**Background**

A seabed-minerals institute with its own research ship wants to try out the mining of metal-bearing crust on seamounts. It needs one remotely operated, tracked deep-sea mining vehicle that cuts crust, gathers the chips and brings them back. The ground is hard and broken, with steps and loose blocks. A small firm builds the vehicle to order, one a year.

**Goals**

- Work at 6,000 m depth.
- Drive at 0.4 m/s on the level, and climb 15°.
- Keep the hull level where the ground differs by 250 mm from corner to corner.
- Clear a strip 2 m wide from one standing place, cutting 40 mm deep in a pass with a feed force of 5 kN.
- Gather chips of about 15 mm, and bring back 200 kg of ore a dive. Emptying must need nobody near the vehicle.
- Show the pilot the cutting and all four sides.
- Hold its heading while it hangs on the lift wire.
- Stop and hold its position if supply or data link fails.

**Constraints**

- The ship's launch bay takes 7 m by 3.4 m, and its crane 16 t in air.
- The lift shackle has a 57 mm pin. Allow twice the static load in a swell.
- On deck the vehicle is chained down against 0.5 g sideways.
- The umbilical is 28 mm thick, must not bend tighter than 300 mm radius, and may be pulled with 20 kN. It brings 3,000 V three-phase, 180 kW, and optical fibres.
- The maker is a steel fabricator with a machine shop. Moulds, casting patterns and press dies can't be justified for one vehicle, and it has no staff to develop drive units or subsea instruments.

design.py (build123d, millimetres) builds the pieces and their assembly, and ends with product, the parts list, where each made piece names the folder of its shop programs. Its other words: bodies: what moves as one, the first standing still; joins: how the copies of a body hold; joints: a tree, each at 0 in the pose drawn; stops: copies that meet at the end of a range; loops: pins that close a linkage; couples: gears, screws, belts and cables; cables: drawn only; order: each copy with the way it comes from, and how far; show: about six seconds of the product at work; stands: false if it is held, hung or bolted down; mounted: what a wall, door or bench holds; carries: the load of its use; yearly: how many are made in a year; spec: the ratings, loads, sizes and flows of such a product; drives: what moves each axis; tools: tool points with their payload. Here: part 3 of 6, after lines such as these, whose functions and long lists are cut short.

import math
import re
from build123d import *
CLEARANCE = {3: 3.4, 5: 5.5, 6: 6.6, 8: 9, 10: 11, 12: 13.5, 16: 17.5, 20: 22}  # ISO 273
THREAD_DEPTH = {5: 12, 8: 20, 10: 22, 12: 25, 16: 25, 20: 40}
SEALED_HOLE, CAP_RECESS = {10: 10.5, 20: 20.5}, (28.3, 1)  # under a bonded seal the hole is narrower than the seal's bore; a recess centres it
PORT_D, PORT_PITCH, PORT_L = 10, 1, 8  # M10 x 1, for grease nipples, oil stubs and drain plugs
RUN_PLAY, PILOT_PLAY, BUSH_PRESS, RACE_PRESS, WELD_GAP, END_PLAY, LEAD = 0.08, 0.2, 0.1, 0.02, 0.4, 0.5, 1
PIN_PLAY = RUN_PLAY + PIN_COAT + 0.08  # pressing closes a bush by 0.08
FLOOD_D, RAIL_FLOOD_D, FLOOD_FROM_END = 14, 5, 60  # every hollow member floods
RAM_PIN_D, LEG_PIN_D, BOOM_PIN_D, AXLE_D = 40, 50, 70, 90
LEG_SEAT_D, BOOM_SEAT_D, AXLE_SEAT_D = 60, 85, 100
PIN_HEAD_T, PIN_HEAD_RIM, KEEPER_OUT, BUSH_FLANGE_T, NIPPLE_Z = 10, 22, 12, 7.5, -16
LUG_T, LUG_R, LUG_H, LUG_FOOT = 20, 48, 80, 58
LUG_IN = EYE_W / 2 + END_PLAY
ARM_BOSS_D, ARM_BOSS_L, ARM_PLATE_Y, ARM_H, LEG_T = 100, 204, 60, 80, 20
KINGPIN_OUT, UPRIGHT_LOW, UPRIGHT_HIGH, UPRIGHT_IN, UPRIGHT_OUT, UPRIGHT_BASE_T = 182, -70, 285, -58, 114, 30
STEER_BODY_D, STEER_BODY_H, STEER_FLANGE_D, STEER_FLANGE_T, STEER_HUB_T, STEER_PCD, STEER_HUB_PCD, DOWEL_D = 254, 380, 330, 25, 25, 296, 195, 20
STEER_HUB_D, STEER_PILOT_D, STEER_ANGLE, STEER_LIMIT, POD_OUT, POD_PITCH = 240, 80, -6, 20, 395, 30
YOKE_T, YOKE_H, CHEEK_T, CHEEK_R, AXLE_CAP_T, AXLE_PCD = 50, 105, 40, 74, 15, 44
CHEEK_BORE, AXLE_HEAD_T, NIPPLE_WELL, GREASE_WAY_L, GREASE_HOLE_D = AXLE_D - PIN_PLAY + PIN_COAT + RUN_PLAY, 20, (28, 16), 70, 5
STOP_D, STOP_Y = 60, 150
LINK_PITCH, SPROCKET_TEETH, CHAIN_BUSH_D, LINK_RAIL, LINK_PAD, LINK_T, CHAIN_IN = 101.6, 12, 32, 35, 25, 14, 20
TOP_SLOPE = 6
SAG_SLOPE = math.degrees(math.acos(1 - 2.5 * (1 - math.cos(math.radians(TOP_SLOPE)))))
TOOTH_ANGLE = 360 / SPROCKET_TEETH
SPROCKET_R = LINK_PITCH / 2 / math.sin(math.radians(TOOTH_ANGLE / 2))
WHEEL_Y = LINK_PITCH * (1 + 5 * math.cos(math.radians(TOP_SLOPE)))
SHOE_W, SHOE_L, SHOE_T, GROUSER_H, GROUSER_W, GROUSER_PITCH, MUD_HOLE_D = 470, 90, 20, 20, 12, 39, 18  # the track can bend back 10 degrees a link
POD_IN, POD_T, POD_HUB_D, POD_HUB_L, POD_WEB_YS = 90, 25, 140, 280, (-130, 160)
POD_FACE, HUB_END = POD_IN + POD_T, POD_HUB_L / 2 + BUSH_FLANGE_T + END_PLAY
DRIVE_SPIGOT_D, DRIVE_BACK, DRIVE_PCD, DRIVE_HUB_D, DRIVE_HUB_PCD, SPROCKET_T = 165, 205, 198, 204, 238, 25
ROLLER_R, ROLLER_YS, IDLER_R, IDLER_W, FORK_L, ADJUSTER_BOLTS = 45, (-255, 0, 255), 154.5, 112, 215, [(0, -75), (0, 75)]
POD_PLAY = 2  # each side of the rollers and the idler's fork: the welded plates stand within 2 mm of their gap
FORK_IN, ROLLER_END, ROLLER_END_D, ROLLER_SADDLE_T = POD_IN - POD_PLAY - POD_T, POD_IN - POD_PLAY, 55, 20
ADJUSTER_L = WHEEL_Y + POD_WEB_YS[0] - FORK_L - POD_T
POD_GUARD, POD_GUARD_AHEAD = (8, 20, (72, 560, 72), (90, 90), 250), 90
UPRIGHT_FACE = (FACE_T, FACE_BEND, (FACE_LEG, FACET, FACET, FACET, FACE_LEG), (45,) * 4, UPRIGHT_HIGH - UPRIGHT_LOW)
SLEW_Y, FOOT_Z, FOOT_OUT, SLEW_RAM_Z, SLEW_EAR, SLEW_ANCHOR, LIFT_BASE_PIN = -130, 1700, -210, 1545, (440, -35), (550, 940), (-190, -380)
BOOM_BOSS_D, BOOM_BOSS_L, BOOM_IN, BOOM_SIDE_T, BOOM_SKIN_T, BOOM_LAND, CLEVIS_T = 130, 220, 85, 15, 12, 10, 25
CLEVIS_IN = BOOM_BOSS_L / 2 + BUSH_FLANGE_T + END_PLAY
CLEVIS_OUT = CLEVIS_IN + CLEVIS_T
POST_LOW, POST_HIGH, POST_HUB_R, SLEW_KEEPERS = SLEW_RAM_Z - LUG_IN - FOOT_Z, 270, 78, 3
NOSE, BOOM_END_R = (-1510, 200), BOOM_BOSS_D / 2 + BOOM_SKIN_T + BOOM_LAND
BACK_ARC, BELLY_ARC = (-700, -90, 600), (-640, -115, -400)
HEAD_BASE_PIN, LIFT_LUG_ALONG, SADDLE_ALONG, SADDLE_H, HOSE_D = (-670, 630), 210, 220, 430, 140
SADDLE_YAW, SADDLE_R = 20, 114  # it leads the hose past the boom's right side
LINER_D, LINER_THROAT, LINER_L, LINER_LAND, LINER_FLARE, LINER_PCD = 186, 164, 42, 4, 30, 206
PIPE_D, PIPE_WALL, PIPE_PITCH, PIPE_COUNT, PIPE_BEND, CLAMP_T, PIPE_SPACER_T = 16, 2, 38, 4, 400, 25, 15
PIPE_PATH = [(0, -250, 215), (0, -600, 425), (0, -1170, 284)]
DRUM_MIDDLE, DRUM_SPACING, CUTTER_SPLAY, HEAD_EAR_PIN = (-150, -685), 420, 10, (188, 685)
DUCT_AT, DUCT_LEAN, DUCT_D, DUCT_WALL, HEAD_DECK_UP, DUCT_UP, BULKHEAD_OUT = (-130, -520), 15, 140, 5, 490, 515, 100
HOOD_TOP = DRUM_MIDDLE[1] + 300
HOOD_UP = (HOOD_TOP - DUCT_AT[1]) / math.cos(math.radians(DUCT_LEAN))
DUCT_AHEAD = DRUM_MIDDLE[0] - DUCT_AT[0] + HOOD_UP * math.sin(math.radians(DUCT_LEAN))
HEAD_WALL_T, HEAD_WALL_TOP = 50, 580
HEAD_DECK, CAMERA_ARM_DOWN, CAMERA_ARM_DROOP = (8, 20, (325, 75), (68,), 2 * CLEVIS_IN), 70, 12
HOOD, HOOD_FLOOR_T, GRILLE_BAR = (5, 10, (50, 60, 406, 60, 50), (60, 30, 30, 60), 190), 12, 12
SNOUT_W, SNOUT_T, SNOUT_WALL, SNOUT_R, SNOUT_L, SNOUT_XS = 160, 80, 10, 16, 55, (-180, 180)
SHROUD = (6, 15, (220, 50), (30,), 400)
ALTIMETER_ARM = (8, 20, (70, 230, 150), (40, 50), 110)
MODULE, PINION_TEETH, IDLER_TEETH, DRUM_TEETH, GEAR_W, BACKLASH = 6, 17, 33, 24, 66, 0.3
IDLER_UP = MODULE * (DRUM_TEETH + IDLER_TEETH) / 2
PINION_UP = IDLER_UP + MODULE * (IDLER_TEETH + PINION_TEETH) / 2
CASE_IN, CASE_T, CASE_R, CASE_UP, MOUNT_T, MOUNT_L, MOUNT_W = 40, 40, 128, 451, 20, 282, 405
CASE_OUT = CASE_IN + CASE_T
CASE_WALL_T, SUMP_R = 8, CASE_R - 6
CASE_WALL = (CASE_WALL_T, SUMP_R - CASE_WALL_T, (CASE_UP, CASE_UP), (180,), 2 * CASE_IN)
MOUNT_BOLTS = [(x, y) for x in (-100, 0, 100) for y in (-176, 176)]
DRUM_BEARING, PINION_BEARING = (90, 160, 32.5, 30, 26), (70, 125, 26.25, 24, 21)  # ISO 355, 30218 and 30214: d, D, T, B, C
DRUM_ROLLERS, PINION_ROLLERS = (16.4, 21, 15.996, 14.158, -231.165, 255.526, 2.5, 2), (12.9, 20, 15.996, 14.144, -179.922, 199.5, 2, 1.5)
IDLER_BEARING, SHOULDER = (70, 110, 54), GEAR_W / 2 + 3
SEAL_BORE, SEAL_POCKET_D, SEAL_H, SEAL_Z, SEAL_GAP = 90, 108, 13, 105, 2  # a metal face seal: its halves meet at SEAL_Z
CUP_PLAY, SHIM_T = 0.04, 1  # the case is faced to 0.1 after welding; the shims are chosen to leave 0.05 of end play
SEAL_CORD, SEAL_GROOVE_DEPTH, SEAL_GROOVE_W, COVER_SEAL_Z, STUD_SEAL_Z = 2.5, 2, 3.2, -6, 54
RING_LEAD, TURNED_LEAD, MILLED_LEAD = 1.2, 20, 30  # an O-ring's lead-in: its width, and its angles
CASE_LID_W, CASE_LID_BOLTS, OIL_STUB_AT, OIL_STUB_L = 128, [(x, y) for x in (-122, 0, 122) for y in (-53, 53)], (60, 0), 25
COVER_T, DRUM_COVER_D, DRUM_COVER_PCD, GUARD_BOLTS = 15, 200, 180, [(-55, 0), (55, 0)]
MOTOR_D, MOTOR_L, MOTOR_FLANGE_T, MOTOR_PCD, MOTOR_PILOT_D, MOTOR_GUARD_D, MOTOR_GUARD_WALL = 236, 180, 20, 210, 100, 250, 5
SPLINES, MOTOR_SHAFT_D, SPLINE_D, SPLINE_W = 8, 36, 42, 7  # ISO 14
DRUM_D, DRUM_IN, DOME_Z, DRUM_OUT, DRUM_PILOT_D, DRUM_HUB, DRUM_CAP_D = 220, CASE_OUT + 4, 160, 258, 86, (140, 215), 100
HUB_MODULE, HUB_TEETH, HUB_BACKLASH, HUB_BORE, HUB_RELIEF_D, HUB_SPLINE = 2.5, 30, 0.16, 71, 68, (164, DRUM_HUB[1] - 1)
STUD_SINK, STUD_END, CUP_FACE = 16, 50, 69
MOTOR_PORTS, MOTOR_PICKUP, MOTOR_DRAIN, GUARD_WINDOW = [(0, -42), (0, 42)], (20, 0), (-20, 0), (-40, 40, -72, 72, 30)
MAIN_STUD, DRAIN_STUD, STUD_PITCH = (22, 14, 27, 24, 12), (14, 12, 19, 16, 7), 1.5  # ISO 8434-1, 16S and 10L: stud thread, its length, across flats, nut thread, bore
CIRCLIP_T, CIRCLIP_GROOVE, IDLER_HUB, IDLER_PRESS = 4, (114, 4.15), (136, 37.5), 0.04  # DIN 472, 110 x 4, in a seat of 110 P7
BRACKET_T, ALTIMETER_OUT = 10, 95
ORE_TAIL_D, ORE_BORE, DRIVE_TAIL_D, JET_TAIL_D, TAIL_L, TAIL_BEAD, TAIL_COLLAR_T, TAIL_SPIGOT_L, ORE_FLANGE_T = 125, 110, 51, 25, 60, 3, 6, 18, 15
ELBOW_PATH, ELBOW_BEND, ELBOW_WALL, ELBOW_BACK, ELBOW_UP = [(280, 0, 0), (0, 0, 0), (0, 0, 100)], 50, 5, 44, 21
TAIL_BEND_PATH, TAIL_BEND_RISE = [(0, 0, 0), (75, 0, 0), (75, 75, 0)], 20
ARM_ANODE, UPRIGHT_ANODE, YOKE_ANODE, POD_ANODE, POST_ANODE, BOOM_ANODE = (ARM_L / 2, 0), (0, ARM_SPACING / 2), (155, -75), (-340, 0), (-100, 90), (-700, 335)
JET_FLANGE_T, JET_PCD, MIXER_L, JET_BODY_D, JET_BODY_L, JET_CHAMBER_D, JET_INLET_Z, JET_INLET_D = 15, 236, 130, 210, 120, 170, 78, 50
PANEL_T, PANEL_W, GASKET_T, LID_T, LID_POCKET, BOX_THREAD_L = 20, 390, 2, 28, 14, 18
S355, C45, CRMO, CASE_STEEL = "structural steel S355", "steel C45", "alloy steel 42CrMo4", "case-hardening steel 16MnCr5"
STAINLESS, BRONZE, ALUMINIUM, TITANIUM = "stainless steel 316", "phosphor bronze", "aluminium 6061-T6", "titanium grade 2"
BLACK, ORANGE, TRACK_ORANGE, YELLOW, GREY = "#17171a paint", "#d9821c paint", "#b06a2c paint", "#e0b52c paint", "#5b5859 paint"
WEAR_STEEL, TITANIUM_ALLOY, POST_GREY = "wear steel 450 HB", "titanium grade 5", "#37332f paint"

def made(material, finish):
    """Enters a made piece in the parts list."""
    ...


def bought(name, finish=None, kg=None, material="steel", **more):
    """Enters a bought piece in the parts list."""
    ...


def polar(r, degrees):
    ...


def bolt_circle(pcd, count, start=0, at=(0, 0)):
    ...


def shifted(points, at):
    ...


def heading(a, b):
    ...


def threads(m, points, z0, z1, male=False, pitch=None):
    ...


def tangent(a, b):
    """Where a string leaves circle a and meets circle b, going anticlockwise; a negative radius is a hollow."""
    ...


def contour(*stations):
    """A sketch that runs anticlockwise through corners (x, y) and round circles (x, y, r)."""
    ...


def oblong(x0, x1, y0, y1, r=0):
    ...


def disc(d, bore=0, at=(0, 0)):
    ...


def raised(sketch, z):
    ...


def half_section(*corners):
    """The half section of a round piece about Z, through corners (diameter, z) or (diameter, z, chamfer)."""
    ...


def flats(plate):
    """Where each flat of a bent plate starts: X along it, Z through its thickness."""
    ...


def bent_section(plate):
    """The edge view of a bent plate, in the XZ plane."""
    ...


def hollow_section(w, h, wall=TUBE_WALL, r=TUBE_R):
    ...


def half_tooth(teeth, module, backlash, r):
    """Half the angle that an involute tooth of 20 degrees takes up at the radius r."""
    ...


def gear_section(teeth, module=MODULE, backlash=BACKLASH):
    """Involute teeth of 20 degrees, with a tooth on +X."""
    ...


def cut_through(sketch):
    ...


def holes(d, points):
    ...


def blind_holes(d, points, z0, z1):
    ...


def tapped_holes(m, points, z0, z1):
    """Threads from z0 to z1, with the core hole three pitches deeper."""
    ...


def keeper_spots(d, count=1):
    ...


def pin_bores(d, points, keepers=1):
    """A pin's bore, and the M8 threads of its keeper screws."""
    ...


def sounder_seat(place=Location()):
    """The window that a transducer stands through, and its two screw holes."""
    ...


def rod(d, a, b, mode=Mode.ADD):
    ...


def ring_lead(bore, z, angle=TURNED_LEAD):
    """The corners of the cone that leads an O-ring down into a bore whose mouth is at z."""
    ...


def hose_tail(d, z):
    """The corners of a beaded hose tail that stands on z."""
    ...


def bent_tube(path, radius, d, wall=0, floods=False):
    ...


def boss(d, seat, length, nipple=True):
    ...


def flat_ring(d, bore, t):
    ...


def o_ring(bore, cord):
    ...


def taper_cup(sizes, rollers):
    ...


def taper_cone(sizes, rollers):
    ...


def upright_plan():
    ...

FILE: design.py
@made(S355, BLACK)
def make_upright_base():
    with BuildPart() as p:
        extrude(upright_plan(), UPRIGHT_BASE_T)
        extrude(disc(STEER_FLANGE_D + 8, at=(KINGPIN_OUT, 0)), UPRIGHT_BASE_T)
        holes(STEER_BODY_D + PILOT_PLAY, [(KINGPIN_OUT, 0)])
        holes(16, shifted(STEER_BOLTS, (KINGPIN_OUT, 0)))
        holes(CLEARANCE[8], [(25, -92), (25, 92), (0, 0)])  # drains
    return p.part


@made(S355, BLACK)
def make_upright_cap():
    with BuildPart() as p:
        extrude(upright_plan(), LEG_T)
        holes(110, [(KINGPIN_OUT, 0)])
    return p.part


@made(S355, BLACK)
def make_upright_face():
    """Bent round the steering actuator, and lapped over the two sides."""
    with BuildPart() as p:
        extrude(bent_section(UPRIGHT_FACE), UPRIGHT_FACE[4] / 2, both=True)
    return p.part


STEER_BOLTS = bolt_circle(STEER_PCD, 12, 15)
STEER_DOWELS = bolt_circle(STEER_HUB_PCD, 2, 90)
STEER_HUB_BOLTS = [bolt for k, bolt in enumerate(bolt_circle(STEER_HUB_PCD, 12, 90)) if k % 6]
STEERING = "helical hydraulic rotary actuator, 15 kN m at 210 bar, holding 36 kN m, overhung moment 40 kN m, with load-holding valves and angle sensor"


@bought(STEERING, BLACK, 115)
def make_steering_actuator_case():
    with BuildPart() as p:
        revolve(half_section((160, -STEER_FLANGE_T), (STEER_FLANGE_D, -STEER_FLANGE_T), (STEER_FLANGE_D, 0), (STEER_BODY_D, 0), (STEER_BODY_D, STEER_BODY_H, 4), (0, STEER_BODY_H), (0, 300), (160, 300)))
        holes(CLEARANCE[16], STEER_BOLTS)
    return p.part


@bought(STEERING, "steel", 62, threads=threads(20, STEER_HUB_BOLTS, 0, STEER_HUB_T - END_PLAY))
def make_steering_actuator_output():
    with BuildPart() as p:
        revolve(half_section((0, -8), (STEER_PILOT_D, -8, LEAD), (STEER_PILOT_D, 0), (STEER_HUB_D, 0), (STEER_HUB_D, STEER_HUB_T - END_PLAY), (159.9, STEER_HUB_T - END_PLAY), (159.9, 349), (0, 349)))
        blind_holes(20, STEER_HUB_BOLTS, 0, STEER_HUB_T)
        blind_holes(DOWEL_D + PILOT_PLAY, STEER_DOWELS, 0, STEER_HUB_T)
    return p.part


@made(S355, BLACK)
def make_yoke_plate():
    tip, wing = POD_OUT - HUB_END + 10, STOP_Y + 5
    with BuildPart() as p:
        extrude(contour((0, 0, STEER_HUB_D / 2 + 18), (tip - 80, -wing), (tip, -wing), (tip, wing), (tip - 80, wing)), YOKE_T)
        holes(STEER_PILOT_D + PILOT_PLAY, [(0, 0)])
        holes(CLEARANCE[20], STEER_HUB_BOLTS)
        holes(DOWEL_D, STEER_DOWELS)
        holes(CLEARANCE[8], [(tip - 100, -125), (tip - 100, 125)])  # drains
        tapped_holes(10, [YOKE_ANODE], 0, THREAD_DEPTH[10])
    return p.part


@bought("ISO2338 20x70", "steel")
def make_yoke_dowel():
    with BuildPart() as p:
        revolve(half_section((0, 0), (DOWEL_D, 0, 2), (DOWEL_D, 70, 2), (0, 70)))
    return p.part


@made(S355, BLACK)
def make_yoke_cheek():
    with BuildPart() as p:
        extrude(contour((0, 0, CHEEK_R), (CHEEK_R, YOKE_H), (-CHEEK_R, YOKE_H)), CHEEK_T)
        holes(CHEEK_BORE, [(0, 0)])
    return p.part


AXLE_BOLTS, AXLE_END = bolt_circle(AXLE_PCD, 3), POD_OUT + CHEEK_T / 2 + WELD_GAP
AXLE_NIPPLE_Z = HUB_END + AXLE_HEAD_T - NIPPLE_WELL[1]
GREASE_HOLE_Z = AXLE_NIPPLE_Z - GREASE_WAY_L + GREASE_HOLE_D


@made(CRMO, "steel")
def make_pod_axle():
    """It has no step where it bends. Grease goes from the nipple, sunk in its head, to the room between the bushes."""
    end, journal, top = -AXLE_END, AXLE_D - PIN_PLAY, HUB_END + AXLE_HEAD_T
    with BuildPart() as p:
        revolve(half_section((0, end), (journal, end, 2), (journal, HUB_END), (125, HUB_END), (125, top, 3), (0, top)))
        tapped_holes(12, AXLE_BOLTS, end, end + THREAD_DEPTH[12])
        for d, depth in ((NIPPLE_WELL[0], 0), (PORT_D, PORT_L), (PORT_D - PORT_PITCH, GREASE_WAY_L)):
            blind_holes(d, [(0, 0)], top, AXLE_NIPPLE_Z - depth)
        rod(GREASE_HOLE_D, (0, 0, GREASE_HOLE_Z), (-AXLE_D, 0, GREASE_HOLE_Z), Mode.SUBTRACT)
    return p.part


@made(S355, BLACK)
def make_axle_cap():
    """Screwed tight on the axle's end; its tongue lies under the yoke plate and keeps the axle from turning."""
    with BuildPart() as p:
        extrude(contour((0, 0, 55), (40, YOKE_H - WELD_GAP), (-40, YOKE_H - WELD_GAP)), AXLE_CAP_T)
        holes(CLEARANCE[12], AXLE_BOLTS)
    return p.part


# ---------------------------------------------------------------- track pods

def track_links():
    """The middle (y, z) and heading of each link, from the top of the sprocket forward."""
    wrap = [(k - 2) * TOOTH_ANGLE for k in range(5)]
    headings = [180 - TOP_SLOPE] * 5 + [180] * 3 + [180 + TOP_SLOPE] * 5 + [270 + a for a in wrap]
    headings += [-SAG_SLOPE] * 2 + [0] * 9 + [SAG_SLOPE] * 2 + [90 + a for a in wrap]
    pin, links = shifted([polar(SPROCKET_R, 90 - TOOTH_ANGLE / 2)], (WHEEL_Y, 0))[0], []
    for angle in headings:
        middle, pin = shifted([polar(LINK_PITCH / 2, angle), polar(LINK_PITCH, angle)], pin)
        links.append((*middle, angle))
    return links


LINKS = track_links()
ROLLER_SPOTS = [*[(y, min(k[1] for k in LINKS) + LINK_RAIL + ROLLER_R) for y in ROLLER_YS], (0, max(k[1] for k in LINKS) - LINK_RAIL - ROLLER_R)]
DRIVE_BOLTS, SPROCKET_BOLTS = bolt_circle(DRIVE_PCD, 8), bolt_circle(DRIVE_HUB_PCD, 8)
FINAL_DRIVE = "hydraulic track motor 45 cm3 with planetary gearbox 50:1, 7 kN m, spring brake, face seals, compensation port and Hall speed sensor"
ROLLER = "double-flange track roller 90 mm for 101.6 mm chain, oil-filled behind face seals, with compensating diaphragm for 6000 m"
IDLER = "track idler 309 mm for 101.6 mm chain, oil-filled behind face seals, with compensating diaphragm for 6000 m"


def pod_side(tail, slot_w):
    """A pod's side plate; the idler's pin slides in its slot."""
    with BuildPart() as p:
        extrude(contour((-WHEEL_Y - 25, 0, 85), (*ROLLER_SPOTS[0], 42), (*ROLLER_SPOTS[2], 42), tail, (*ROLLER_SPOTS[3], 42)), POD_T)
        cut_through(contour((-WHEEL_Y - 20, 0, slot_w / 2), (-WHEEL_Y + 30, 0, slot_w / 2)))
        holes(POD_HUB_D + WELD_GAP, [(0, 0)])
        holes(CLEARANCE[16], ROLLER_SPOTS)
    return p.part


@made(S355, TRACK_ORANGE)
def make_pod_inner_plate():
    blank = pod_side((WHEEL_Y, 0, 150), LEG_PIN_D + 0.5)
    with BuildPart() as p:
        add(blank)
        holes(DRIVE_SPIGOT_D + 0.5, [(WHEEL_Y, 0)])
        holes(CLEARANCE[16], shifted(DRIVE_BOLTS, (WHEEL_Y, 0)))
        holes(STOP_D + WELD_GAP, [(-STOP_Y, 0), (STOP_Y, 0)])
        holes(10, [POD_ANODE])
    return p.part


@made(S355, TRACK_ORANGE)
def make_pod_outer_plate():
    return pod_side((270, 90, 42), LEG_PIN_D + 2 * PIN_HEAD_RIM + 0.5)


@made(S355, TRACK_ORANGE)
def make_pod_web():
    with BuildPart() as p:
        extrude(oblong(-POD_IN, POD_IN, -110, 130), POD_T)
        holes(12, ADJUSTER_BOLTS)
    return p.part


@made(S355, TRACK_ORANGE)
def make_pod_hub():
    return boss(POD_HUB_D, AXLE_SEAT_D, POD_HUB_L, nipple=False)


@made(S355, TRACK_ORANGE)
def make_roller_saddle():
    """Sits on the end of a bottom roller's axle and carries the vehicle; the screw only keeps the axle in"""
    with BuildPart() as p:
        extrude(oblong(-40, 40, 5, 60), ROLLER_SADDLE_T)
        holes(ROLLER_END_D + WELD_GAP, [(0, -WELD_GAP / 2)])
    return p.part


@made(STAINLESS, "stainless steel")
def make_roller_shim():
    """Is pushed in by its tab at each end of a roller's axle. It is cut from the sheet, 1 to 3 mm, that fills the gap as welded"""
    with BuildPart() as p:
        extrude(contour((0, 0, ROLLER_END_D / 2 - LEAD), (-10, -42), (10, -42)), POD_PLAY)
        holes(CLEARANCE[16], [(0, 0)])
    return p.part


@made(S355, TRACK_ORANGE)
def make_pitch_stop():
    with BuildPart() as p:
        extrude(disc(STOP_D), 110)
    return p.part


@made(S355, TRACK_ORANGE)
def make_pod_guard():
    with BuildPart() as p:
        extrude(bent_section(POD_GUARD), POD_GUARD[4] / 2, both=True)
        with Locations(flats(POD_GUARD)[1] * Pos(POD_GUARD[2][1] / 2 + POD_GUARD_AHEAD, 0, 0)):
            Cylinder(70, 40, mode=Mode.SUBTRACT)
    return p.part


@bought(FINAL_DRIVE, GREY, 42, threads=threads(16, DRIVE_BOLTS, -POD_IN, 28 - POD_IN))
def make_track_motor_case():
    with BuildPart() as p:
        revolve(half_section((0, -DRIVE_BACK), (DRIVE_SPIGOT_D, -DRIVE_BACK, 8), (DRIVE_SPIGOT_D, -POD_IN), (230, -POD_IN), (230, 28 - POD_IN), (119.9, 28 - POD_IN), (119.9, 60), (0, 60)))
        holes(16, DRIVE_BOLTS)
    return p.part


@bought(FINAL_DRIVE, "#a58438 paint", 54, threads=threads(16, SPROCKET_BOLTS, -SPROCKET_T / 2, -40))
def make_track_motor_hub():
    back = 28 - POD_IN + END_PLAY
    with BuildPart() as p:
        revolve(half_section((120, back), (215, back), (215, -40), (270, -40), (270, -SPROCKET_T / 2), (DRIVE_HUB_D, -SPROCKET_T / 2), (DRIVE_HUB_D, 180, 6), (170, 180), (170, 188, 2), (0, 188), (0, 61), (120, 61)))
        holes(16, SPROCKET_BOLTS)
        blind_holes(18, bolt_circle(110, 2), 188, 182)
    return p.part


@made(WEAR_STEEL, GREY)
def make_sprocket():
    gap = contour((SPROCKET_R, 0, CHAIN_BUSH_D / 2 + 0.3), (SPROCKET_R + 30, -36), (SPROCKET_R + 30, 36))
    with BuildPart() as p:
        with BuildSketch():
            Circle(SPROCKET_R + 14)
            with PolarLocations(0, SPROCKET_TEETH, TOOTH_ANGLE / 2):
                add(gap, mode=Mode.SUBTRACT)
        extrude(amount=SPROCKET_T)
        holes(DRIVE_HUB_D + 0.5, [(0, 0)])
        holes(CLEARANCE[16], SPROCKET_BOLTS)
    return p.part


@bought(IDLER, ORANGE, 42)
def make_track_idler():
    tread, rim, half = 2 * IDLER_R, 2 * IDLER_R + 36, IDLER_W / 2
    with BuildPart() as p:
        revolve(half_section(*both_ends((rim, 16), (tread, 18), (tread, half, 4), (tread - 40, half), (tread - 60, 20), (140, 20), (124, half), (101, half), (101, 40), (70, 40))))
    return p.part


@bought(IDLER, "steel", 3.5, threads=threads(8, keeper_spots(LEG_PIN_D), FORK_IN - END_PLAY, FORK_IN - 16))
def make_track_idler_hub():
    end = FORK_IN - END_PLAY
    with BuildPart() as p:
        revolve(half_section(*both_ends((69.9, 40.2), (100, 40.2), (100, end, LEAD), (LEG_PIN_D, end, LEAD))))
        blind_holes(8, keeper_spots(LEG_PIN_D), end, FORK_IN - 16)
    return p.part


@made(S355, TRACK_ORANGE)
def make_idler_fork_arm():
    with BuildPart() as p:
        extrude(contour((0, 0, 58), (FORK_L, -50), (FORK_L, 50)), POD_T)
        holes(LEG_PIN_D, [(0, 0)])
        holes(CLEARANCE[8], keeper_spots(LEG_PIN_D))  # the keeper screw goes on into the idler's hub, and keeps it from turning
    return p.part


@made(S355, TRACK_ORANGE)
def make_idler_fork_bridge():
    with BuildPart() as p:
        extrude(oblong(-FORK_IN - POD_T, FORK_IN + POD_T, -60, 60), POD_T)
        holes(CLEARANCE[16], [(0, 0)])
    return p.part


@bought("grease track adjuster with enclosed recoil spring, 40 kN, 50 mm travel", GREY, 11, threads=threads(16, [(0, 0)], ADJUSTER_L, ADJUSTER_L - 30))
def make_track_adjuster():
    with BuildPart() as p:
        extrude(oblong(-55, 55, -95, 95, 20), 15)
        revolve(half_section((0, 15), (105, 15), (105, 150, 6), (50, 150), (50, ADJUSTER_L), (0, ADJUSTER_L)))
        holes(CLEARANCE[12], ADJUSTER_BOLTS)
        blind_holes(16, [(0, 0)], ADJUSTER_L, ADJUSTER_L - 30)
    return p.part


@bought(ROLLER, "steel", 1.6, threads=threads(16, [(0, 0)], ROLLER_END, ROLLER_END - 30) + threads(16, [(0, 0)], -ROLLER_END, 30 - ROLLER_END))
def make_track_roller_axle():
    with BuildPart() as p:
        revolve(half_section(*both_ends((39.9, 66), (ROLLER_END_D, 66), (ROLLER_END_D, ROLLER_END, LEAD), (0, ROLLER_END))))
        for s in (1, -1):
            blind_holes(16, [(0, 0)], s * ROLLER_END, s * (ROLLER_END - 30))
    return p.part


@bought(ROLLER, GREY, 5.8)
def make_track_roller_shell():
    tread, flange = 2 * ROLLER_R, 2 * ROLLER_R + 20
    with BuildPart() as p:
        revolve(half_section((40, -65.5), (flange, -65.5), (flange, -54), (tread, -50), (tread, 50), (flange, 54), (flange, 65.5), (40, 65.5)))
    return p.part


def chain_link(inside, pin_d):
    half = LINK_PITCH / 2
    cheek = contour((-half, 0, 22), (-34, -LINK_PAD), (34, -LINK_PAD), (half, 0, 22), (half + 2, LINK_RAIL), (-half - 2, LINK_RAIL))
    with BuildPart() as p:
        for z in (inside, -inside - LINK_T):
            extrude(raised(cheek, z), LINK_T)
        with Locations((-half, 0), (half, 0)):
            Cylinder(pin_d / 2, 2 * inside)
    return p.part.solid()


@bought(f"sealed track chain for weld-on shoes, pitch {LINK_PITCH}, {len(LINKS)} links with master pin", "#4a3b35 paint", 62, S355)
def make_track_chain():
    inner, outer = chain_link(CHAIN_IN, CHAIN_BUSH_D), chain_link(CHAIN_IN + LINK_T + END_PLAY, 20)
    links = [(outer if k % 2 else inner).moved(Pos(y, z) * Rot(0, 0, angle)) for k, (y, z, angle) in enumerate(LINKS)]
    with BuildPart() as p:
        add(links)
    return p.part


@made(WEAR_STEEL, TRACK_ORANGE)
def make_track_shoe():
    """A stone under its end that carries the whole pod, 34 kN, bends it to 570 MPa; the steel yields at 1200."""
    with BuildPart() as p:
        extrude(oblong(-SHOE_W / 2, SHOE_W / 2, -SHOE_L / 2, SHOE_L / 2), SHOE_T)
        with BuildSketch(Plane.XY.offset(SHOE_T)):
            with GridLocations(0, GROUSER_PITCH, 1, 3):
                Rectangle(SHOE_W, GROUSER_W)
        extrude(amount=GROUSER_H)
        holes(MUD_HOLE_D, [(0, -GROUSER_PITCH / 2), (0, GROUSER_PITCH / 2)])
    return p.part


# ---------------------------------------------------------------- swing post and boom

@made(S355, ORANGE)
def make_boom_boss():
    return boss(BOOM_BOSS_D, BOOM_SEAT_D, BOOM_BOSS_L)


@made(S355, ORANGE)
def make_slew_lever():
    side = CLEVIS_OUT + 12
    with BuildPart() as p:
        extrude(contour((-side, -280), (side, -280), (*SLEW_EAR, LUG_R + 4), (0, 0, POST_HUB_R), (-side, -20)), LUG_T)
        holes(BOOM_BOSS_D + WELD_GAP, [(0, 0)])
        holes(RAM_PIN_D, [SLEW_EAR])
    return p.part


@made(S355, ORANGE)
def make_slew_ear():
    with BuildPart() as p:
        extrude(contour((CLEVIS_OUT, -250), (*SLEW_EAR, LUG_R + 4), (CLEVIS_OUT, -45)), LUG_T)
        pin_bores(RAM_PIN_D, [SLEW_EAR])
    return p.part


@made(S355, ORANGE)
def make_post_side():
    with BuildPart() as p:
        extrude(contour((-270, POST_LOW), (-35, POST_LOW), (-35, POST_HIGH), (-170, POST_HIGH), (FOOT_OUT, 0, 105)), CLEVIS_T)
        pin_bores(BOOM_PIN_D, [(FOOT_OUT, 0)])
        holes(CLEARANCE[8], [(-140, 200), (-140, -130)])  # hose ties
        holes(10, [POST_ANODE])
    return p.part


@made(S355, ORANGE)
def make_post_web():
    with BuildPart() as p:
        extrude(oblong(-CLEVIS_IN, CLEVIS_IN, POST_LOW, POST_HIGH), LUG_T)
    return p.part


@made(S355, ORANGE)
def make_post_apron():
    """Backs the lift horns and the slew ear at their front ends."""
    with BuildPart() as p:
        extrude(oblong(-CLEVIS_IN, CLEVIS_IN, POST_LOW, POST_LOW + 2 * LUG_IN + LUG_T), LUG_T)
    return p.part


@made(S355, ORANGE)
def make_post_top():
    side = CLEVIS_OUT + 12
    with BuildPart() as p:
        extrude(contour((-side, -180), (side, -180), (side, -20), (0, 0, POST_HUB_R), (-side, -20)), LUG_T)
        holes(BOOM_BOSS_D + WELD_GAP, [(0, 0)])
    return p.part


@made(S355, ORANGE)
def make_lift_horn():
    y, top = LIFT_BASE_PIN[0], POST_LOW - LUG_T - LIFT_BASE_PIN[1]
    with BuildPart() as p:
        extrude(contour((0, 0, 58), (-105 - y, 90), (-105 - y, top), (-275 - y, top)), LUG_T)
        pin_bores(RAM_PIN_D, [(0, 0)])
    return p.part


def boom_skin(arc, s):
    """The back (s = 1) or belly (s = -1) plate: its bends, its place, and the place where its front flat starts."""
    foot, nose, knee = (0, 0, BOOM_END_R - BOOM_LAND), (*NOSE, BOOM_END_R - BOOM_LAND), (*arc[:2], arc[2] - BOOM_LAND)
    rear, front = (tangent(foot, knee), tangent(knee, nose)) if s > 0 else (tangent(knee, foot)[::-1], tangent(nose, knee)[::-1])
    angle = (heading(*front) - heading(*rear)) % 360
    plate = (BOOM_SKIN_T, abs(knee[2]) - BOOM_SKIN_T * (s > 0), (math.dist(*rear), math.dist(*front)), (angle,), 2 * BOOM_IN)
    along = lambda run, turn: Plane((0, *run[0]), (0, *polar(1, heading(*run))), (0, *polar(1, heading(*run) + turn))).location
    return plate, along(rear, 90) * Pos(0, 0, -BOOM_SKIN_T * (s < 0)), along(front, -90 * s)


BOOM_BACK, BACK_PLACE, BACK_FLAT = boom_skin(BACK_ARC, 1)
BOOM_BELLY, BELLY_PLACE, BELLY_FLAT = boom_skin(BELLY_ARC, -1)
PIPE_RISES = [PIPE_PITCH * (k - (PIPE_COUNT - 1) / 2) for k in range(PIPE_COUNT)]
PIPE_SLOPE = heading(PIPE_PATH[2][1:], PIPE_PATH[1][1:])
PIPE_KNEE = (PIPE_SLOPE - heading(PIPE_PATH[1][1:], PIPE_PATH[0][1:])) / 2
CLAMP_SPOTS = [(*shifted([polar(along, slope)], PIPE_PATH[1][1:])[0], slope) for along, slope in ((-500, PIPE_SLOPE), (-240, PIPE_SLOPE), (250, PIPE_SLOPE - 2 * PIPE_KNEE))]
LINER_BOLTS = bolt_circle(LINER_PCD, 6, 30)
CLAMP_BOLTS, CLAMP_END = [(0, -PIPE_PITCH), (0, PIPE_PITCH)], 2 * PIPE_PITCH + 6


@made(S355, ORANGE)
def make_boom_side():
    with BuildPart() as p:
        extrude(contour((0, 0, BOOM_END_R), BACK_ARC, (*NOSE, BOOM_END_R), BELLY_ARC), BOOM_SIDE_T)
        holes(BOOM_BOSS_D + WELD_GAP, [(0, 0), NOSE])
        holes(8, [spot for y, z, slope in CLAMP_SPOTS for spot in bolt_circle(2 * PIPE_PITCH, 2, slope + 90, (y, z))])
        holes(FLOOD_D, [(-110, 40), (NOSE[0] + 120, NOSE[1] - 10)])
        holes(10, [BOOM_ANODE])
    return p.part


@made(S355, ORANGE)
def make_boom_back():
    with BuildPart() as p:
        extrude(bent_section(BOOM_BACK), BOOM_IN, both=True)
    return p.part


@made(S355, ORANGE)
def make_boom_belly():
    with BuildPart() as p:
        extrude(bent_section(BOOM_BELLY), BOOM_IN, both=True)
    return p.part


@made(S355, ORANGE)
def make_boom_ear():
    with BuildPart() as p:
        extrude(contour((-170, -170), (230, -200), (0, 0, 56)), LUG_T)
        holes(2 * (BACK_ARC[2] - BOOM_LAND), [(BACK_ARC[0] - HEAD_BASE_PIN[0], BACK_ARC[1] - HEAD_BASE_PIN[1])])
        extrude(oblong(-140, 190, -250, 100), LUG_T, mode=Mode.INTERSECT)
        pin_bores(RAM_PIN_D, [(0, 0)])
    return p.part


@made(S355, ORANGE)
def make_belly_lug():
    with BuildPart() as p:
        extrude(contour((-110, LUG_T - LUG_H), (110, LUG_T - LUG_H), (0, 0, LUG_R)), LUG_T)
        pin_bores(RAM_PIN_D, [(0, 0)])
    return p.part


@made(S355, ORANGE)
def make_belly_pad():
    """Carries the lift cylinder's push out to the boom's sides"""
    with BuildPart() as p:
        extrude(oblong(-135, 135, -BOOM_IN, BOOM_IN, 20), LUG_T)
    return p.part


@made(S355, ORANGE)
def make_hose_saddle():
    with BuildPart() as p:
        extrude(contour((2 - BOOM_IN, 0), (BOOM_IN - 2, 0), (BOOM_IN - 2, 14), (112, 60), (0, SADDLE_H, SADDLE_R), (-112, 60), (2 - BOOM_IN, 14)), CLEVIS_T)
        cut_through(contour((-50, -10), (50, -10), (0, 110, 76), (0, 260, 50), (0, 110, 76)))
        holes(LINER_D + 0.5, [(0, SADDLE_H)])
        holes(5, shifted(LINER_BOLTS, (0, SADDLE_H)))
    return p.part


@made("acetal (POM)", "#d9821c plastic")
def make_saddle_liner():
    """The ore hose slides on its rounded bore, and may lean 25 degrees in it."""
    end, flange = LINER_L / 2, LINER_PCD / 2 + 9
    mouth = LINER_THROAT / 2 + LINER_FLARE - math.sqrt(LINER_FLARE ** 2 - (end - LINER_LAND / 2) ** 2)
    with BuildPart() as p:
        with BuildSketch(Plane.XZ):
            with BuildLine():
                Polyline((mouth, -end), (LINER_D / 2 - LEAD, -end), (LINER_D / 2, LEAD - end), (LINER_D / 2, CLEVIS_T / 2), (flange, CLEVIS_T / 2), (flange, end - LEAD), (flange - LEAD, end), (mouth, end))
                Line((LINER_THROAT / 2, -LINER_LAND / 2), (LINER_THROAT / 2, LINER_LAND / 2))
                for s in (1, -1):
                    TangentArc((LINER_THROAT / 2, s * LINER_LAND / 2), (mouth, s * end), tangent=(0, s))
            make_face()
        revolve(axis=Axis.Z)
        holes(CLEARANCE[5], LINER_BOLTS)
    return p.part


@made(STAINLESS, "stainless steel")
def make_boom_pipe():
    return bent_tube(PIPE_PATH, PIPE_BEND, PIPE_D, PIPE_WALL)


@made(S355, ORANGE)
def make_pipe_clamp():
    with BuildPart() as p:
        extrude(oblong(-CLAMP_END, CLAMP_END, 2, 30), CLAMP_T)
        for x in PIPE_RISES:
            cut_through(contour((x, PIPE_D / 2, PIPE_D / 2), (x - PIPE_D / 2 - 1, 0), (x + PIPE_D / 2 + 1, 0)))
        for _, x in CLAMP_BOLTS:
            rod(CLEARANCE[8], (x, 0, CLAMP_T / 2), (x, 30, CLAMP_T / 2), Mode.SUBTRACT)
    return p.part


@made(S355, ORANGE)
def make_pipe_spacer():
    """Stands the pipes off the boom, so that the nuts of their unions (ISO 8434-1, 16S) can turn"""
    with BuildPart() as p:
        extrude(oblong(-15, 15, -CLAMP_END, CLAMP_END), PIPE_SPACER_T)
        holes(CLEARANCE[8], CLAMP_BOLTS)
    return p.part


# ---------------------------------------------------------------- head carrier

# The two cutters are alike and face each other: both drums sweep their chips inward and up to the snouts
CUTTER_PLACES = {end: Pos(*DRUM_MIDDLE) * Rot(0, turn, 0) * Pos(-DRUM_SPACING / 2, 0) * Rot(0, 0, CUTTER_SPLAY) for end, turn in (("front", 0), ("rear", 180))}
HOOD_H, HOOD_HALF = flats(HOOD)[2].position.X, flats(HOOD)[4].position.Z / 2
ALTIMETER_ARM_AT, ALTIMETER_ARM_BOLTS = (-230, -185), [(25, -30), (25, 30)]
HEAD_LIGHTS = [(-80, 250), (0, 250), (80, 250)]


@made(S355, ORANGE)
def make_head_side():
    seats = sorted(tuple((place * Pos(x, CASE_UP + 2 * MOUNT_T)).position)[:2] for place in CUTTER_PLACES.values() for x in (-MOUNT_L / 2 - 3, MOUNT_L / 2 + 3))
    apron = [(DRUM_MIDDLE[0] + s * HOOD[4] / 2, HOOD_TOP) for s in (-1, 1)]
    with BuildPart() as p:
        extrude(contour(*seats[:2], *apron, *seats[2:], (0, 20, 110), (-490, -115, 55)), CLEVIS_T)
        pin_bores(BOOM_PIN_D, [(0, 0)])
        for y in (-440, -55):
            cut_through(oblong(y, y + 100, -150, -110, 15))
        holes(10, [(ALTIMETER_ARM_AT[0] + y, ALTIMETER_ARM_AT[1] - z) for z, y in ALTIMETER_ARM_BOLTS])
    return p.part


@made(S355, ORANGE)
def make_head_foot():
    with BuildPart() as p:
        extrude(oblong(-MOUNT_L / 2, MOUNT_L / 2, CASE_LID_W / 2 + 8, MOUNT_W / 2, 20), MOUNT_T)
        holes(CLEARANCE[16], [(x, y) for x, y in MOUNT_BOLTS if y > 0])
    return p.part


@made(S355, ORANGE)
def make_head_deck():
    with BuildPart() as p:
        extrude(bent_section(HEAD_DECK), CLEVIS_IN, both=True)
        holes(DUCT_D + WELD_GAP, [(BULKHEAD_OUT, 0)])
        with BuildSketch(flats(HEAD_DECK)[1] * Pos(38, 0, 0)):
            SlotOverall(110, 26, rotation=90)
        extrude(amount=HEAD_DECK[0], mode=Mode.SUBTRACT)
    return p.part


@made(S355, ORANGE)
def make_head_bulkhead():
    with BuildPart() as p:
        extrude(oblong(-CLEVIS_IN, CLEVIS_IN, 330, HEAD_WALL_TOP), HEAD_WALL_T)
    return p.part


@made(S355, ORANGE)
def make_head_ear():
    front, top = BULKHEAD_OUT - HEAD_EAR_PIN[0], HEAD_WALL_TOP - HEAD_EAR_PIN[1]
    root = front + HEAD_WALL_T
    with BuildPart() as p:
        extrude(contour((root, -270), (root + 12, -270), (44, -85), (125, -30, 14), (0, 0, 63), (front, top), (root, top)), LUG_T)
        pin_bores(RAM_PIN_D, [(0, 0)])
    return p.part


@made(S355, ORANGE)
def make_suction_duct():
    with BuildPart() as p:
        extrude(raised(disc(DUCT_D, DUCT_D - 2 * DUCT_WALL), -DUCT_D), DUCT_D + DUCT_UP - HOOD_UP)
        split(bisect_by=Plane.XY.rotated((0, -DUCT_LEAN, 0)))
    return p.part


@made(STAINLESS, "stainless steel")
def make_hose_collar():
    with BuildPart() as p:
        revolve(half_section((DUCT_D - 2 * DUCT_WALL, 0), (186, 0), (186, ORE_FLANGE_T), *hose_tail(ORE_TAIL_D, ORE_FLANGE_T), (ORE_BORE, ORE_FLANGE_T + TAIL_L), (ORE_BORE, ORE_FLANGE_T)))
    return p.part


@made(S355, ORANGE)
def make_suction_hood():
    """With its cheeks and floor it is a closed box, so the duct's whole flow comes in by the snouts"""
    with BuildPart() as p:
        extrude(bent_section(HOOD), HOOD[4] / 2, both=True)
        extrude(flats(HOOD)[2] * disc(DUCT_D - 2 * DUCT_WALL, at=(HOOD[2][2] / 2, -DUCT_AHEAD)), HOOD[0], mode=Mode.SUBTRACT)
        extrude(disc(JET_TAIL_D + WELD_GAP, at=(ELBOW_UP, ELBOW_BACK)), HOOD[0], mode=Mode.SUBTRACT)
    return p.part


@made(S355, ORANGE)
def make_hood_cheek():
    r = HOOD[0] + HOOD[1]
    bends = [(HOOD_HALF - r, HOOD[2][0], r), (HOOD[2][2] / 2, HOOD_H - r, r)]
    with BuildPart() as p:
        extrude(contour((-HOOD_HALF, 0), (HOOD_HALF, 0), *bends, *[(-x, y, r) for x, y, _ in bends[::-1]]), HOOD[0])
    return p.part


@made(S355, ORANGE)
def make_hood_floor():
    """A bar parts the window over each snout, so what gets through also passes the jet pump"""
    window = (SNOUT_W - GRILLE_BAR) / 2 - SNOUT_WALL
    with BuildPart() as p:
        with BuildSketch():
            Rectangle(2 * HOOD_HALF, HOOD[4] + 2 * HOOD[0])
            with Locations(*[(x, 0) for x in SNOUT_XS]):
                with GridLocations(window + GRILLE_BAR, 0, 2, 1):
                    RectangleRounded(window, SNOUT_T - 2 * SNOUT_WALL, SNOUT_R - SNOUT_WALL, mode=Mode.SUBTRACT)
        extrude(amount=HOOD_FLOOR_T)
    return p.part


@made(S355, BLACK)
def make_suction_snout():
    """Stands over the nip, 40 mm clear of the picks, so that a 30 mm chip can't wedge. The picks sweep chips and water up
    to it at 1.5 to 2.3 m/s, and at 45 l/s the two mouths draw 2.7 m/s; 15 mm chips sink at 0.45"""
    with BuildPart() as p:
        extrude(hollow_section(SNOUT_W, SNOUT_T, SNOUT_WALL, SNOUT_R), SNOUT_L)
    return p.part

def welded_tail(d, bore, spigot):
    collar = d + 7
    with BuildPart() as p:
        revolve(half_section((bore, -TAIL_SPIGOT_L), (spigot, -TAIL_SPIGOT_L), (spigot, 0), (collar, 0), (collar, TAIL_COLLAR_T), *hose_tail(d, TAIL_COLLAR_T), (bore, TAIL_COLLAR_T + TAIL_L)))
    return p.part


@made(STAINLESS, "stainless steel")
def make_hose_stub():
    return welded_tail(DRIVE_TAIL_D, 42, JET_INLET_D - PILOT_PLAY)


@made(STAINLESS, "stainless steel")
def make_elbow_tail():
    return welded_tail(JET_TAIL_D, JET_TAIL_D - 2 * ELBOW_WALL, JET_TAIL_D)


@made(STAINLESS, "stainless steel")
def make_jet_elbow():
    """Blows up the duct, so it adds to the jet pump's draw and clears a choke"""
    return bent_tube(ELBOW_PATH, ELBOW_BEND, JET_TAIL_D, ELBOW_WALL)


@made(STAINLESS, "stainless steel")
def make_tail_bend():
    return bent_tube(TAIL_BEND_PATH, ELBOW_BEND, JET_TAIL_D, ELBOW_WALL)


@made(S355, ORANGE)
def make_camera_arm():
    with BuildPart() as p:
        extrude(contour((-55, 0), (55, 0), (55, 225), (105, 225), (105, 275), (-105, 275), (-105, 225), (-55, 225)), BRACKET_T)
        cut_through(oblong(-30, 30, 25, 210, 12))
        holes(CLEARANCE[8], HEAD_LIGHTS)
    return p.part


@made(S355, YELLOW)
def make_altimeter_arm():
    with BuildPart() as p:
        extrude(bent_section(ALTIMETER_ARM), ALTIMETER_ARM[4] / 2, both=True)
        holes(CLEARANCE[10], ALTIMETER_ARM_BOLTS)
        sounder_seat(flats(ALTIMETER_ARM)[2] * Pos(ALTIMETER_OUT, 0, 0))
    return p.part


# ---------------------------------------------------------------- cutters

DRUM_COVER_BOLTS, MOTOR_BOLTS = bolt_circle(DRUM_COVER_PCD, 12, 15), bolt_circle(MOTOR_PCD, 5, 90)
CUTTER_MOTOR = "radial piston hydraulic motor 400 cm3, 350 bar, 32 kW, splined shaft 8 x 36 x 42, ports M22x1.5, case drain M14x1.5, with speed pickup"
MOTOR_STUDS = {MAIN_STUD: MOTOR_PORTS, DRAIN_STUD: [MOTOR_DRAIN]}
STUD_D = IDLER_BEARING[0] + 10
STUD_SINK_D, RACE_END, DRUM_JOURNAL_D = STUD_D + 14, SHOULDER + DRUM_BEARING[3] + 1, DRUM_PILOT_D - 0.04
CASE_SEATS = [(DRUM_BEARING[1] + CUP_PLAY, 0, CASE_T), (STUD_D, IDLER_UP, CASE_T - STUD_SINK), (PINION_BEARING[1], PINION_UP, CASE_T)]  # bore, height, mouth


@made(S355, ORANGE)
def make_case_side():
    with BuildPart() as p:
        extrude(contour((0, 0, CASE_R), (CASE_R, CASE_UP), (-CASE_R, CASE_UP)), CASE_T)
        blind_holes(STUD_SINK_D, [(0, IDLER_UP)], CASE_T, CASE_T - STUD_SINK)
        for d, y, mouth in CASE_SEATS:
            revolve(Pos(0, y) * half_section((0, 0), (0, mouth), *ring_lead(d, mouth, MILLED_LEAD), (d, 0)), Axis((0, y, 0), (0, 0, 1)), mode=Mode.SUBTRACT)
        holes(8, DRUM_COVER_BOLTS)
        holes(12, shifted(MOTOR_BOLTS, (0, PINION_UP)))
    return p.part


@made(S355, ORANGE)
def make_case_wall():
    with BuildPart() as p:
        extrude(bent_section(CASE_WALL), CASE_IN, both=True)
        rod(PORT_D, (CASE_UP, 0, SUMP_R), (CASE_UP + SUMP_R, 0, SUMP_R), Mode.SUBTRACT)  # the drain
    return p.part


def case_window():
    return oblong(-CASE_WALL[1], CASE_WALL[1], -CASE_IN, CASE_IN, 3)


def case_lid_outline():
    return oblong(2 - MOUNT_L / 2, MOUNT_L / 2 - 2, -CASE_LID_W / 2, CASE_LID_W / 2, 10)


@made(S355, ORANGE)
def make_case_mount():
    with BuildPart() as p:
        extrude(oblong(-MOUNT_L / 2, MOUNT_L / 2, -MOUNT_W / 2, MOUNT_W / 2, 20), MOUNT_T)
        cut_through(case_window())
        holes(8, CASE_LID_BOLTS)
        holes(16, MOUNT_BOLTS)
    return p.part


@made(S355, ORANGE)
def make_case_lid():
    with BuildPart() as p:
        extrude(case_lid_outline(), BRACKET_T)
        holes(CLEARANCE[8], CASE_LID_BOLTS)
        holes(PORT_D, [OIL_STUB_AT])
    return p.part


@made("rubber NBR", "black rubber")
def make_case_gasket():
    with BuildPart() as p:
        extrude(case_lid_outline(), GASKET_T)
        cut_through(case_window())
        holes(CLEARANCE[8], CASE_LID_BOLTS)
    return p.part


@bought("hose barb fitting M10x1 taper, hose 6 mm, straight, stainless", "stainless steel", 0.012, STAINLESS, threads=threads(PORT_D, [(0, 0)], 0, -PORT_L, True, PORT_PITCH))
def make_oil_stub():
    """The case is filled here; the compensator's hose then keeps its oil just above the sea's pressure."""
    barbs = [corner for z in (10, 15, 20) for corner in ((6, z), (7.2, z))]
    with BuildPart() as p:
        revolve(half_section((0, -PORT_L), (PORT_D, -PORT_L, 0.6), (PORT_D, 0), (6, 0), *barbs, (5.6, OIL_STUB_L), (0, OIL_STUB_L)))
        with BuildSketch():
            RegularPolygon(7, 6, major_radius=False)
        extrude(amount=5)
        holes(4, [(0, 0)])
    return p.part


@bought("taper screw plug DIN 906 M10x1, stainless, hexagon socket 5", "stainless steel", 0.004, STAINLESS, threads=threads(PORT_D, [(0, 0)], 0, -PORT_L, True, PORT_PITCH))
def make_drain_plug():
    with BuildPart() as p:
        revolve(half_section((0, -PORT_L), (PORT_D, -PORT_L, 0.6), (PORT_D, 0), (0, 0)))
        with BuildSketch():
            RegularPolygon(2.5, 6, major_radius=False)
        extrude(amount=-4, mode=Mode.SUBTRACT)
    return p.part


@made(S355, ORANGE)
def make_drum_shroud():
    with BuildPart() as p:
        extrude(bent_section(SHROUD), SHROUD[4] / 2, both=True)
    return p.part


def both_ends(*corners):
    """The corners of a piece that is alike at both ends, from those of its upper half."""
    return [(c[0], -c[1], *c[2:]) for c in corners[::-1]] + list(corners)


def seal_groove(bore, d, z):
    """The corners of an O-ring's groove in a spigot of diameter d, going up."""
    root, low, high = bore - 2 * SEAL_GROOVE_DEPTH, z - SEAL_GROOVE_W / 2, z + SEAL_GROOVE_W / 2
    return [(d, low), (root, low), (root, high), (d, high)]


def spline_corners(play=0):
    foot, tip, half = MOTOR_SHAFT_D / 2 - 2, SPLINE_D / 2 - 4 * play, (SPLINE_W - play) / 2
    return [tuple(Vector(corner).rotate(Axis.Z, 360 * k / SPLINES))[:2] for k in range(SPLINES) for corner in ((foot, -half), (tip, -half), (tip, half), (foot, half))]


def hub_corners():
    """The broached spline of a drum."""
    foot, tip = HUB_BORE / 2 - 0.2, HUB_MODULE * (HUB_TEETH / 2 + 1) + 0.3
    radii = [foot + (tip - foot) * share for share in (0, 0.2, 0.55, 1)]
    flank = [(r, half_tooth(HUB_TEETH, HUB_MODULE, 0, r)) for r in radii]
    return [polar(r, 360 * k / HUB_TEETH + s * angle) for k in range(HUB_TEETH) for s in (-1, 1) for r, angle in flank[::-s]]


@made(CASE_STEEL, "steel")
def make_drum_shaft():
    """Each drum is centred on a journal and driven by the spline beyond it."""
    race, tip, (start, end) = DRUM_BEARING[0] + RACE_PRESS, HUB_MODULE * (HUB_TEETH + 2), HUB_SPLINE
    spline = gear_section(HUB_TEETH, HUB_MODULE, HUB_BACKLASH)
    with BuildPart() as p:
        revolve(half_section(*both_ends((DRUM_BEARING[0] + 14, SHOULDER), (race, SHOULDER), (race, RACE_END, LEAD), (DRUM_JOURNAL_D, RACE_END), (DRUM_JOURNAL_D, DRUM_HUB[0], LEAD),
                                        (HUB_RELIEF_D, DRUM_HUB[0]), (HUB_RELIEF_D, end), (0, end))))
        extrude(gear_section(DRUM_TEETH), GEAR_W / 2, both=True)
        for s in (1, -1):
            extrude(raised(spline, s * (start + end) / 2), (end - start) / 2, both=True)
            revolve(half_section((tip - 2 * LEAD, s * end), (tip + 2 * LEAD, s * end), (tip + 2 * LEAD, s * (end - 2 * LEAD))), mode=Mode.SUBTRACT)
            tapped_holes(20, [(0, 0)], s * end, s * (end - THREAD_DEPTH[20]))
    return p.part


@made(CASE_STEEL, "steel")
def make_cutter_pinion():
    race, end = PINION_BEARING[0] + RACE_PRESS, SHOULDER + PINION_BEARING[3]
    with BuildPart() as p:
        revolve(half_section(*both_ends((PINION_BEARING[0] + 12, SHOULDER), (race, SHOULDER), (race, end, LEAD), (0, end))))
        extrude(gear_section(PINION_TEETH), GEAR_W / 2, both=True)
        holes(MOTOR_SHAFT_D, [(0, 0)])
        cut_through(contour(*spline_corners()))
    return p.part


@made(CASE_STEEL, "steel")
def make_cutter_idler_gear():
    """Its bearing is pressed in to a shoulder, and a circlip holds it the other way."""
    seat, race, (hub_d, end), (groove, width) = IDLER_BEARING[1] - IDLER_PRESS, IDLER_BEARING[2] / 2, IDLER_HUB, CIRCLIP_GROOVE
    with BuildPart() as p:
        extrude(gear_section(IDLER_TEETH), GEAR_W / 2, both=True)
        extrude(disc(hub_d), end)
        revolve(half_section((0, -GEAR_W / 2), (seat - 6, -GEAR_W / 2), (seat - 6, -race), (seat, -race), (seat, race), (groove, race), (groove, race + width), (seat, race + width),
                             (seat, end - LEAD), (seat + 2 * LEAD, end), (0, end)), mode=Mode.SUBTRACT)
    return p.part


@bought("bore circlip DIN 472 110 x 4, groove 114 x 4.15", "blackened steel", 0.065, "spring steel")
def make_idler_circlip():
    groove = CIRCLIP_GROOVE[0]
    eyes = [polar(groove / 2 - 7.5, a) for a in (-20, 20)]
    with BuildPart() as p:
        with BuildSketch():
            Circle(groove / 2)
            with Locations((2, 0)):
                Circle(groove / 2 - 7, mode=Mode.SUBTRACT)
            Polygon((0, 0), polar(groove, -20), polar(groove, 20), align=None, mode=Mode.SUBTRACT)
            with Locations(*eyes):
                Circle(5)
        extrude(amount=CIRCLIP_T)
        holes(3.5, eyes)
    return p.part


@made(CRMO, "steel")
def make_idler_stud():
    seat, journal, face = STUD_D - 0.04, IDLER_BEARING[0] - 0.02, CASE_OUT - STUD_SINK
    with BuildPart() as p:
        revolve(half_section((0, -STUD_END), (journal, -STUD_END, LEAD), (journal, IDLER_BEARING[2] / 2), (seat, IDLER_BEARING[2] / 2, 0.5), *seal_groove(STUD_D, seat, STUD_SEAL_Z),
                             (seat, face), (STUD_D + 12, face), (STUD_D + 12, CASE_OUT - 1, LEAD), (0, CASE_OUT - 1)))
        tapped_holes(10, [(0, 0)], -STUD_END, THREAD_DEPTH[10] - STUD_END)
    return p.part


@made(CRMO, "steel")
def make_stud_cup():
    seat, face, inner = STUD_D - 0.04, CASE_OUT - STUD_SINK + END_PLAY, IDLER_BEARING[2] / 2
    with BuildPart() as p:
        revolve(half_section((IDLER_BEARING[0], inner, 0.5), (seat, inner, 0.5), *seal_groove(STUD_D, seat, STUD_SEAL_Z),
                             (seat, face), (STUD_D + 12, face), (STUD_D + 12, CUP_FACE), (SEALED_HOLE[10], CUP_FACE), (SEALED_HOLE[10], STUD_END + 2), (IDLER_BEARING[0], STUD_END + 2)))
    return p.part


@made(S355, ORANGE)
def make_drum_bearing_cover():
    spigot, inner = DRUM_BEARING[1] - 0.1, SHOULDER + DRUM_BEARING[2] + SHIM_T - CASE_OUT
    nose, floor, room = SEAL_Z - SEAL_GAP / 2 - CASE_OUT, SEAL_Z - SEAL_H - CASE_OUT, DRUM_BEARING[1] - 20
    with BuildPart() as p:
        revolve(half_section((room, inner), (spigot, inner, LEAD), *seal_groove(DRUM_BEARING[1], spigot, COVER_SEAL_Z), (spigot, 0), (DRUM_COVER_D, 0), (DRUM_COVER_D, COVER_T, LEAD),
                             (room, COVER_T), (room, nose, LEAD), (SEAL_POCKET_D, nose, LEAD), (SEAL_POCKET_D, floor), (SEAL_BORE, floor), (SEAL_BORE, -2), (room, -2)))
        holes(CLEARANCE[8], DRUM_COVER_BOLTS)
    return p.part


@made(S355, ORANGE)
def make_pinion_cover():
    spigot, inner = PINION_BEARING[1] - 0.1, SHOULDER + PINION_BEARING[2] + SHIM_T - CASE_OUT
    with BuildPart() as p:
        revolve(half_section((0, inner), (spigot, inner, LEAD), *seal_groove(PINION_BEARING[1], spigot, COVER_SEAL_Z), (spigot, 0), (MOTOR_D, 0), (MOTOR_D, COVER_T, LEAD), (0, COVER_T)))
        holes(CLEARANCE[12], MOTOR_BOLTS)
    return p.part


@made(S355, ORANGE)
def make_motor_flange():
    """Holds the pinion's bearing cup, and takes the motor's own pilot."""
    spigot, inner = PINION_BEARING[1] - 0.1, SHOULDER + PINION_BEARING[2] - CASE_OUT
    with BuildPart() as p:
        revolve(half_section((MOTOR_PILOT_D, inner), (spigot, inner, LEAD), *seal_groove(PINION_BEARING[1], spigot, COVER_SEAL_Z), (spigot, 0), (MOTOR_D, 0), (MOTOR_D, COVER_T, LEAD), *ring_lead(MOTOR_PILOT_D, COVER_T)))
        holes(CLEARANCE[12], MOTOR_BOLTS)
    return p.part


@bought("taper roller bearing 30218, 90 x 160 x 32.5", "ground steel", 0.85, "bearing steel 100Cr6")
def make_drum_bearing_outer_ring():
    return taper_cup(DRUM_BEARING, DRUM_ROLLERS)


@bought("taper roller bearing 30218, 90 x 160 x 32.5", "ground steel", 1.7, "bearing steel 100Cr6")
def make_drum_bearing_inner_ring():
    return taper_cone(DRUM_BEARING, DRUM_ROLLERS)


@bought("taper roller bearing 30214, 70 x 125 x 26.25", "ground steel", 0.42, "bearing steel 100Cr6")
def make_pinion_bearing_outer_ring():
    return taper_cup(PINION_BEARING, PINION_ROLLERS)


@bought("taper roller bearing 30214, 70 x 125 x 26.25", "ground steel", 0.83, "bearing steel 100Cr6")
def make_pinion_bearing_inner_ring():
    return taper_cone(PINION_BEARING, PINION_ROLLERS)


@bought("double-row cylindrical roller bearing SL04 5014, 70 x 110 x 54", "ground steel", 0.7, "bearing steel 100Cr6")
def make_idler_bearing_outer_ring():
    with BuildPart() as p:
        revolve(half_section(*both_ends((100, 22), (95, 22), (95, IDLER_BEARING[2] / 2), (IDLER_BEARING[1], IDLER_BEARING[2] / 2, 0.6))))
    return p.part


@bought("double-row cylindrical roller bearing SL04 5014, 70 x 110 x 54", "ground steel", 1.15, "bearing steel 100Cr6")
def make_idler_bearing_inner_ring():
    with BuildPart() as p:
        revolve(half_section(*both_ends((99.9, 21.9), (85, 21.9), (85, IDLER_BEARING[2] / 2), (IDLER_BEARING[0], IDLER_BEARING[2] / 2, 0.6))))
    return p.part


@bought("half of a metal face seal 90 x 104 x 26 for a 108 housing, 3 bar: lapped stainless cast ring on a nitrile toric", "ground steel", 0.19, STAINLESS)
def make_drum_shaft_seal():
    """The ring and the squeezed toric that presses it on its mate are one piece"""
    face = SEAL_H - 0.02  # the oil film
    with BuildPart() as p:
        revolve(half_section((SEAL_BORE, 0), (SEAL_POCKET_D + 0.04, 0, 2), (SEAL_POCKET_D + 0.04, 9, 2), (98, 9), (98, 10), (104, 10), (104, face), (SEAL_BORE, face)))
    return p.part


@bought("ORING 155x2.5", "black rubber")
def make_drum_cover_o_ring():
    return o_ring(155, SEAL_CORD)


@bought("ORING 120x2.5", "black rubber")
def make_pinion_o_ring():
    return o_ring(120, SEAL_CORD)


@bought("ORING 75x2.5", "black rubber")
def make_stud_o_ring():
    return o_ring(75, SEAL_CORD)


@bought("ORING 95x2.5", "black rubber")
def make_pilot_o_ring():
    return o_ring(95, SEAL_CORD)


@bought("shim ring 130 x 160 x 1, steel, DIN 988", "steel", 0.054)
def make_drum_shim():
    return flat_ring(DRUM_BEARING[1] - PILOT_PLAY, 130, SHIM_T)


@bought("shim ring 100 x 125 x 1, steel, DIN 988", "steel", 0.034)
def make_pinion_shim():
    return flat_ring(PINION_BEARING[1] - PILOT_PLAY, 100, SHIM_T)
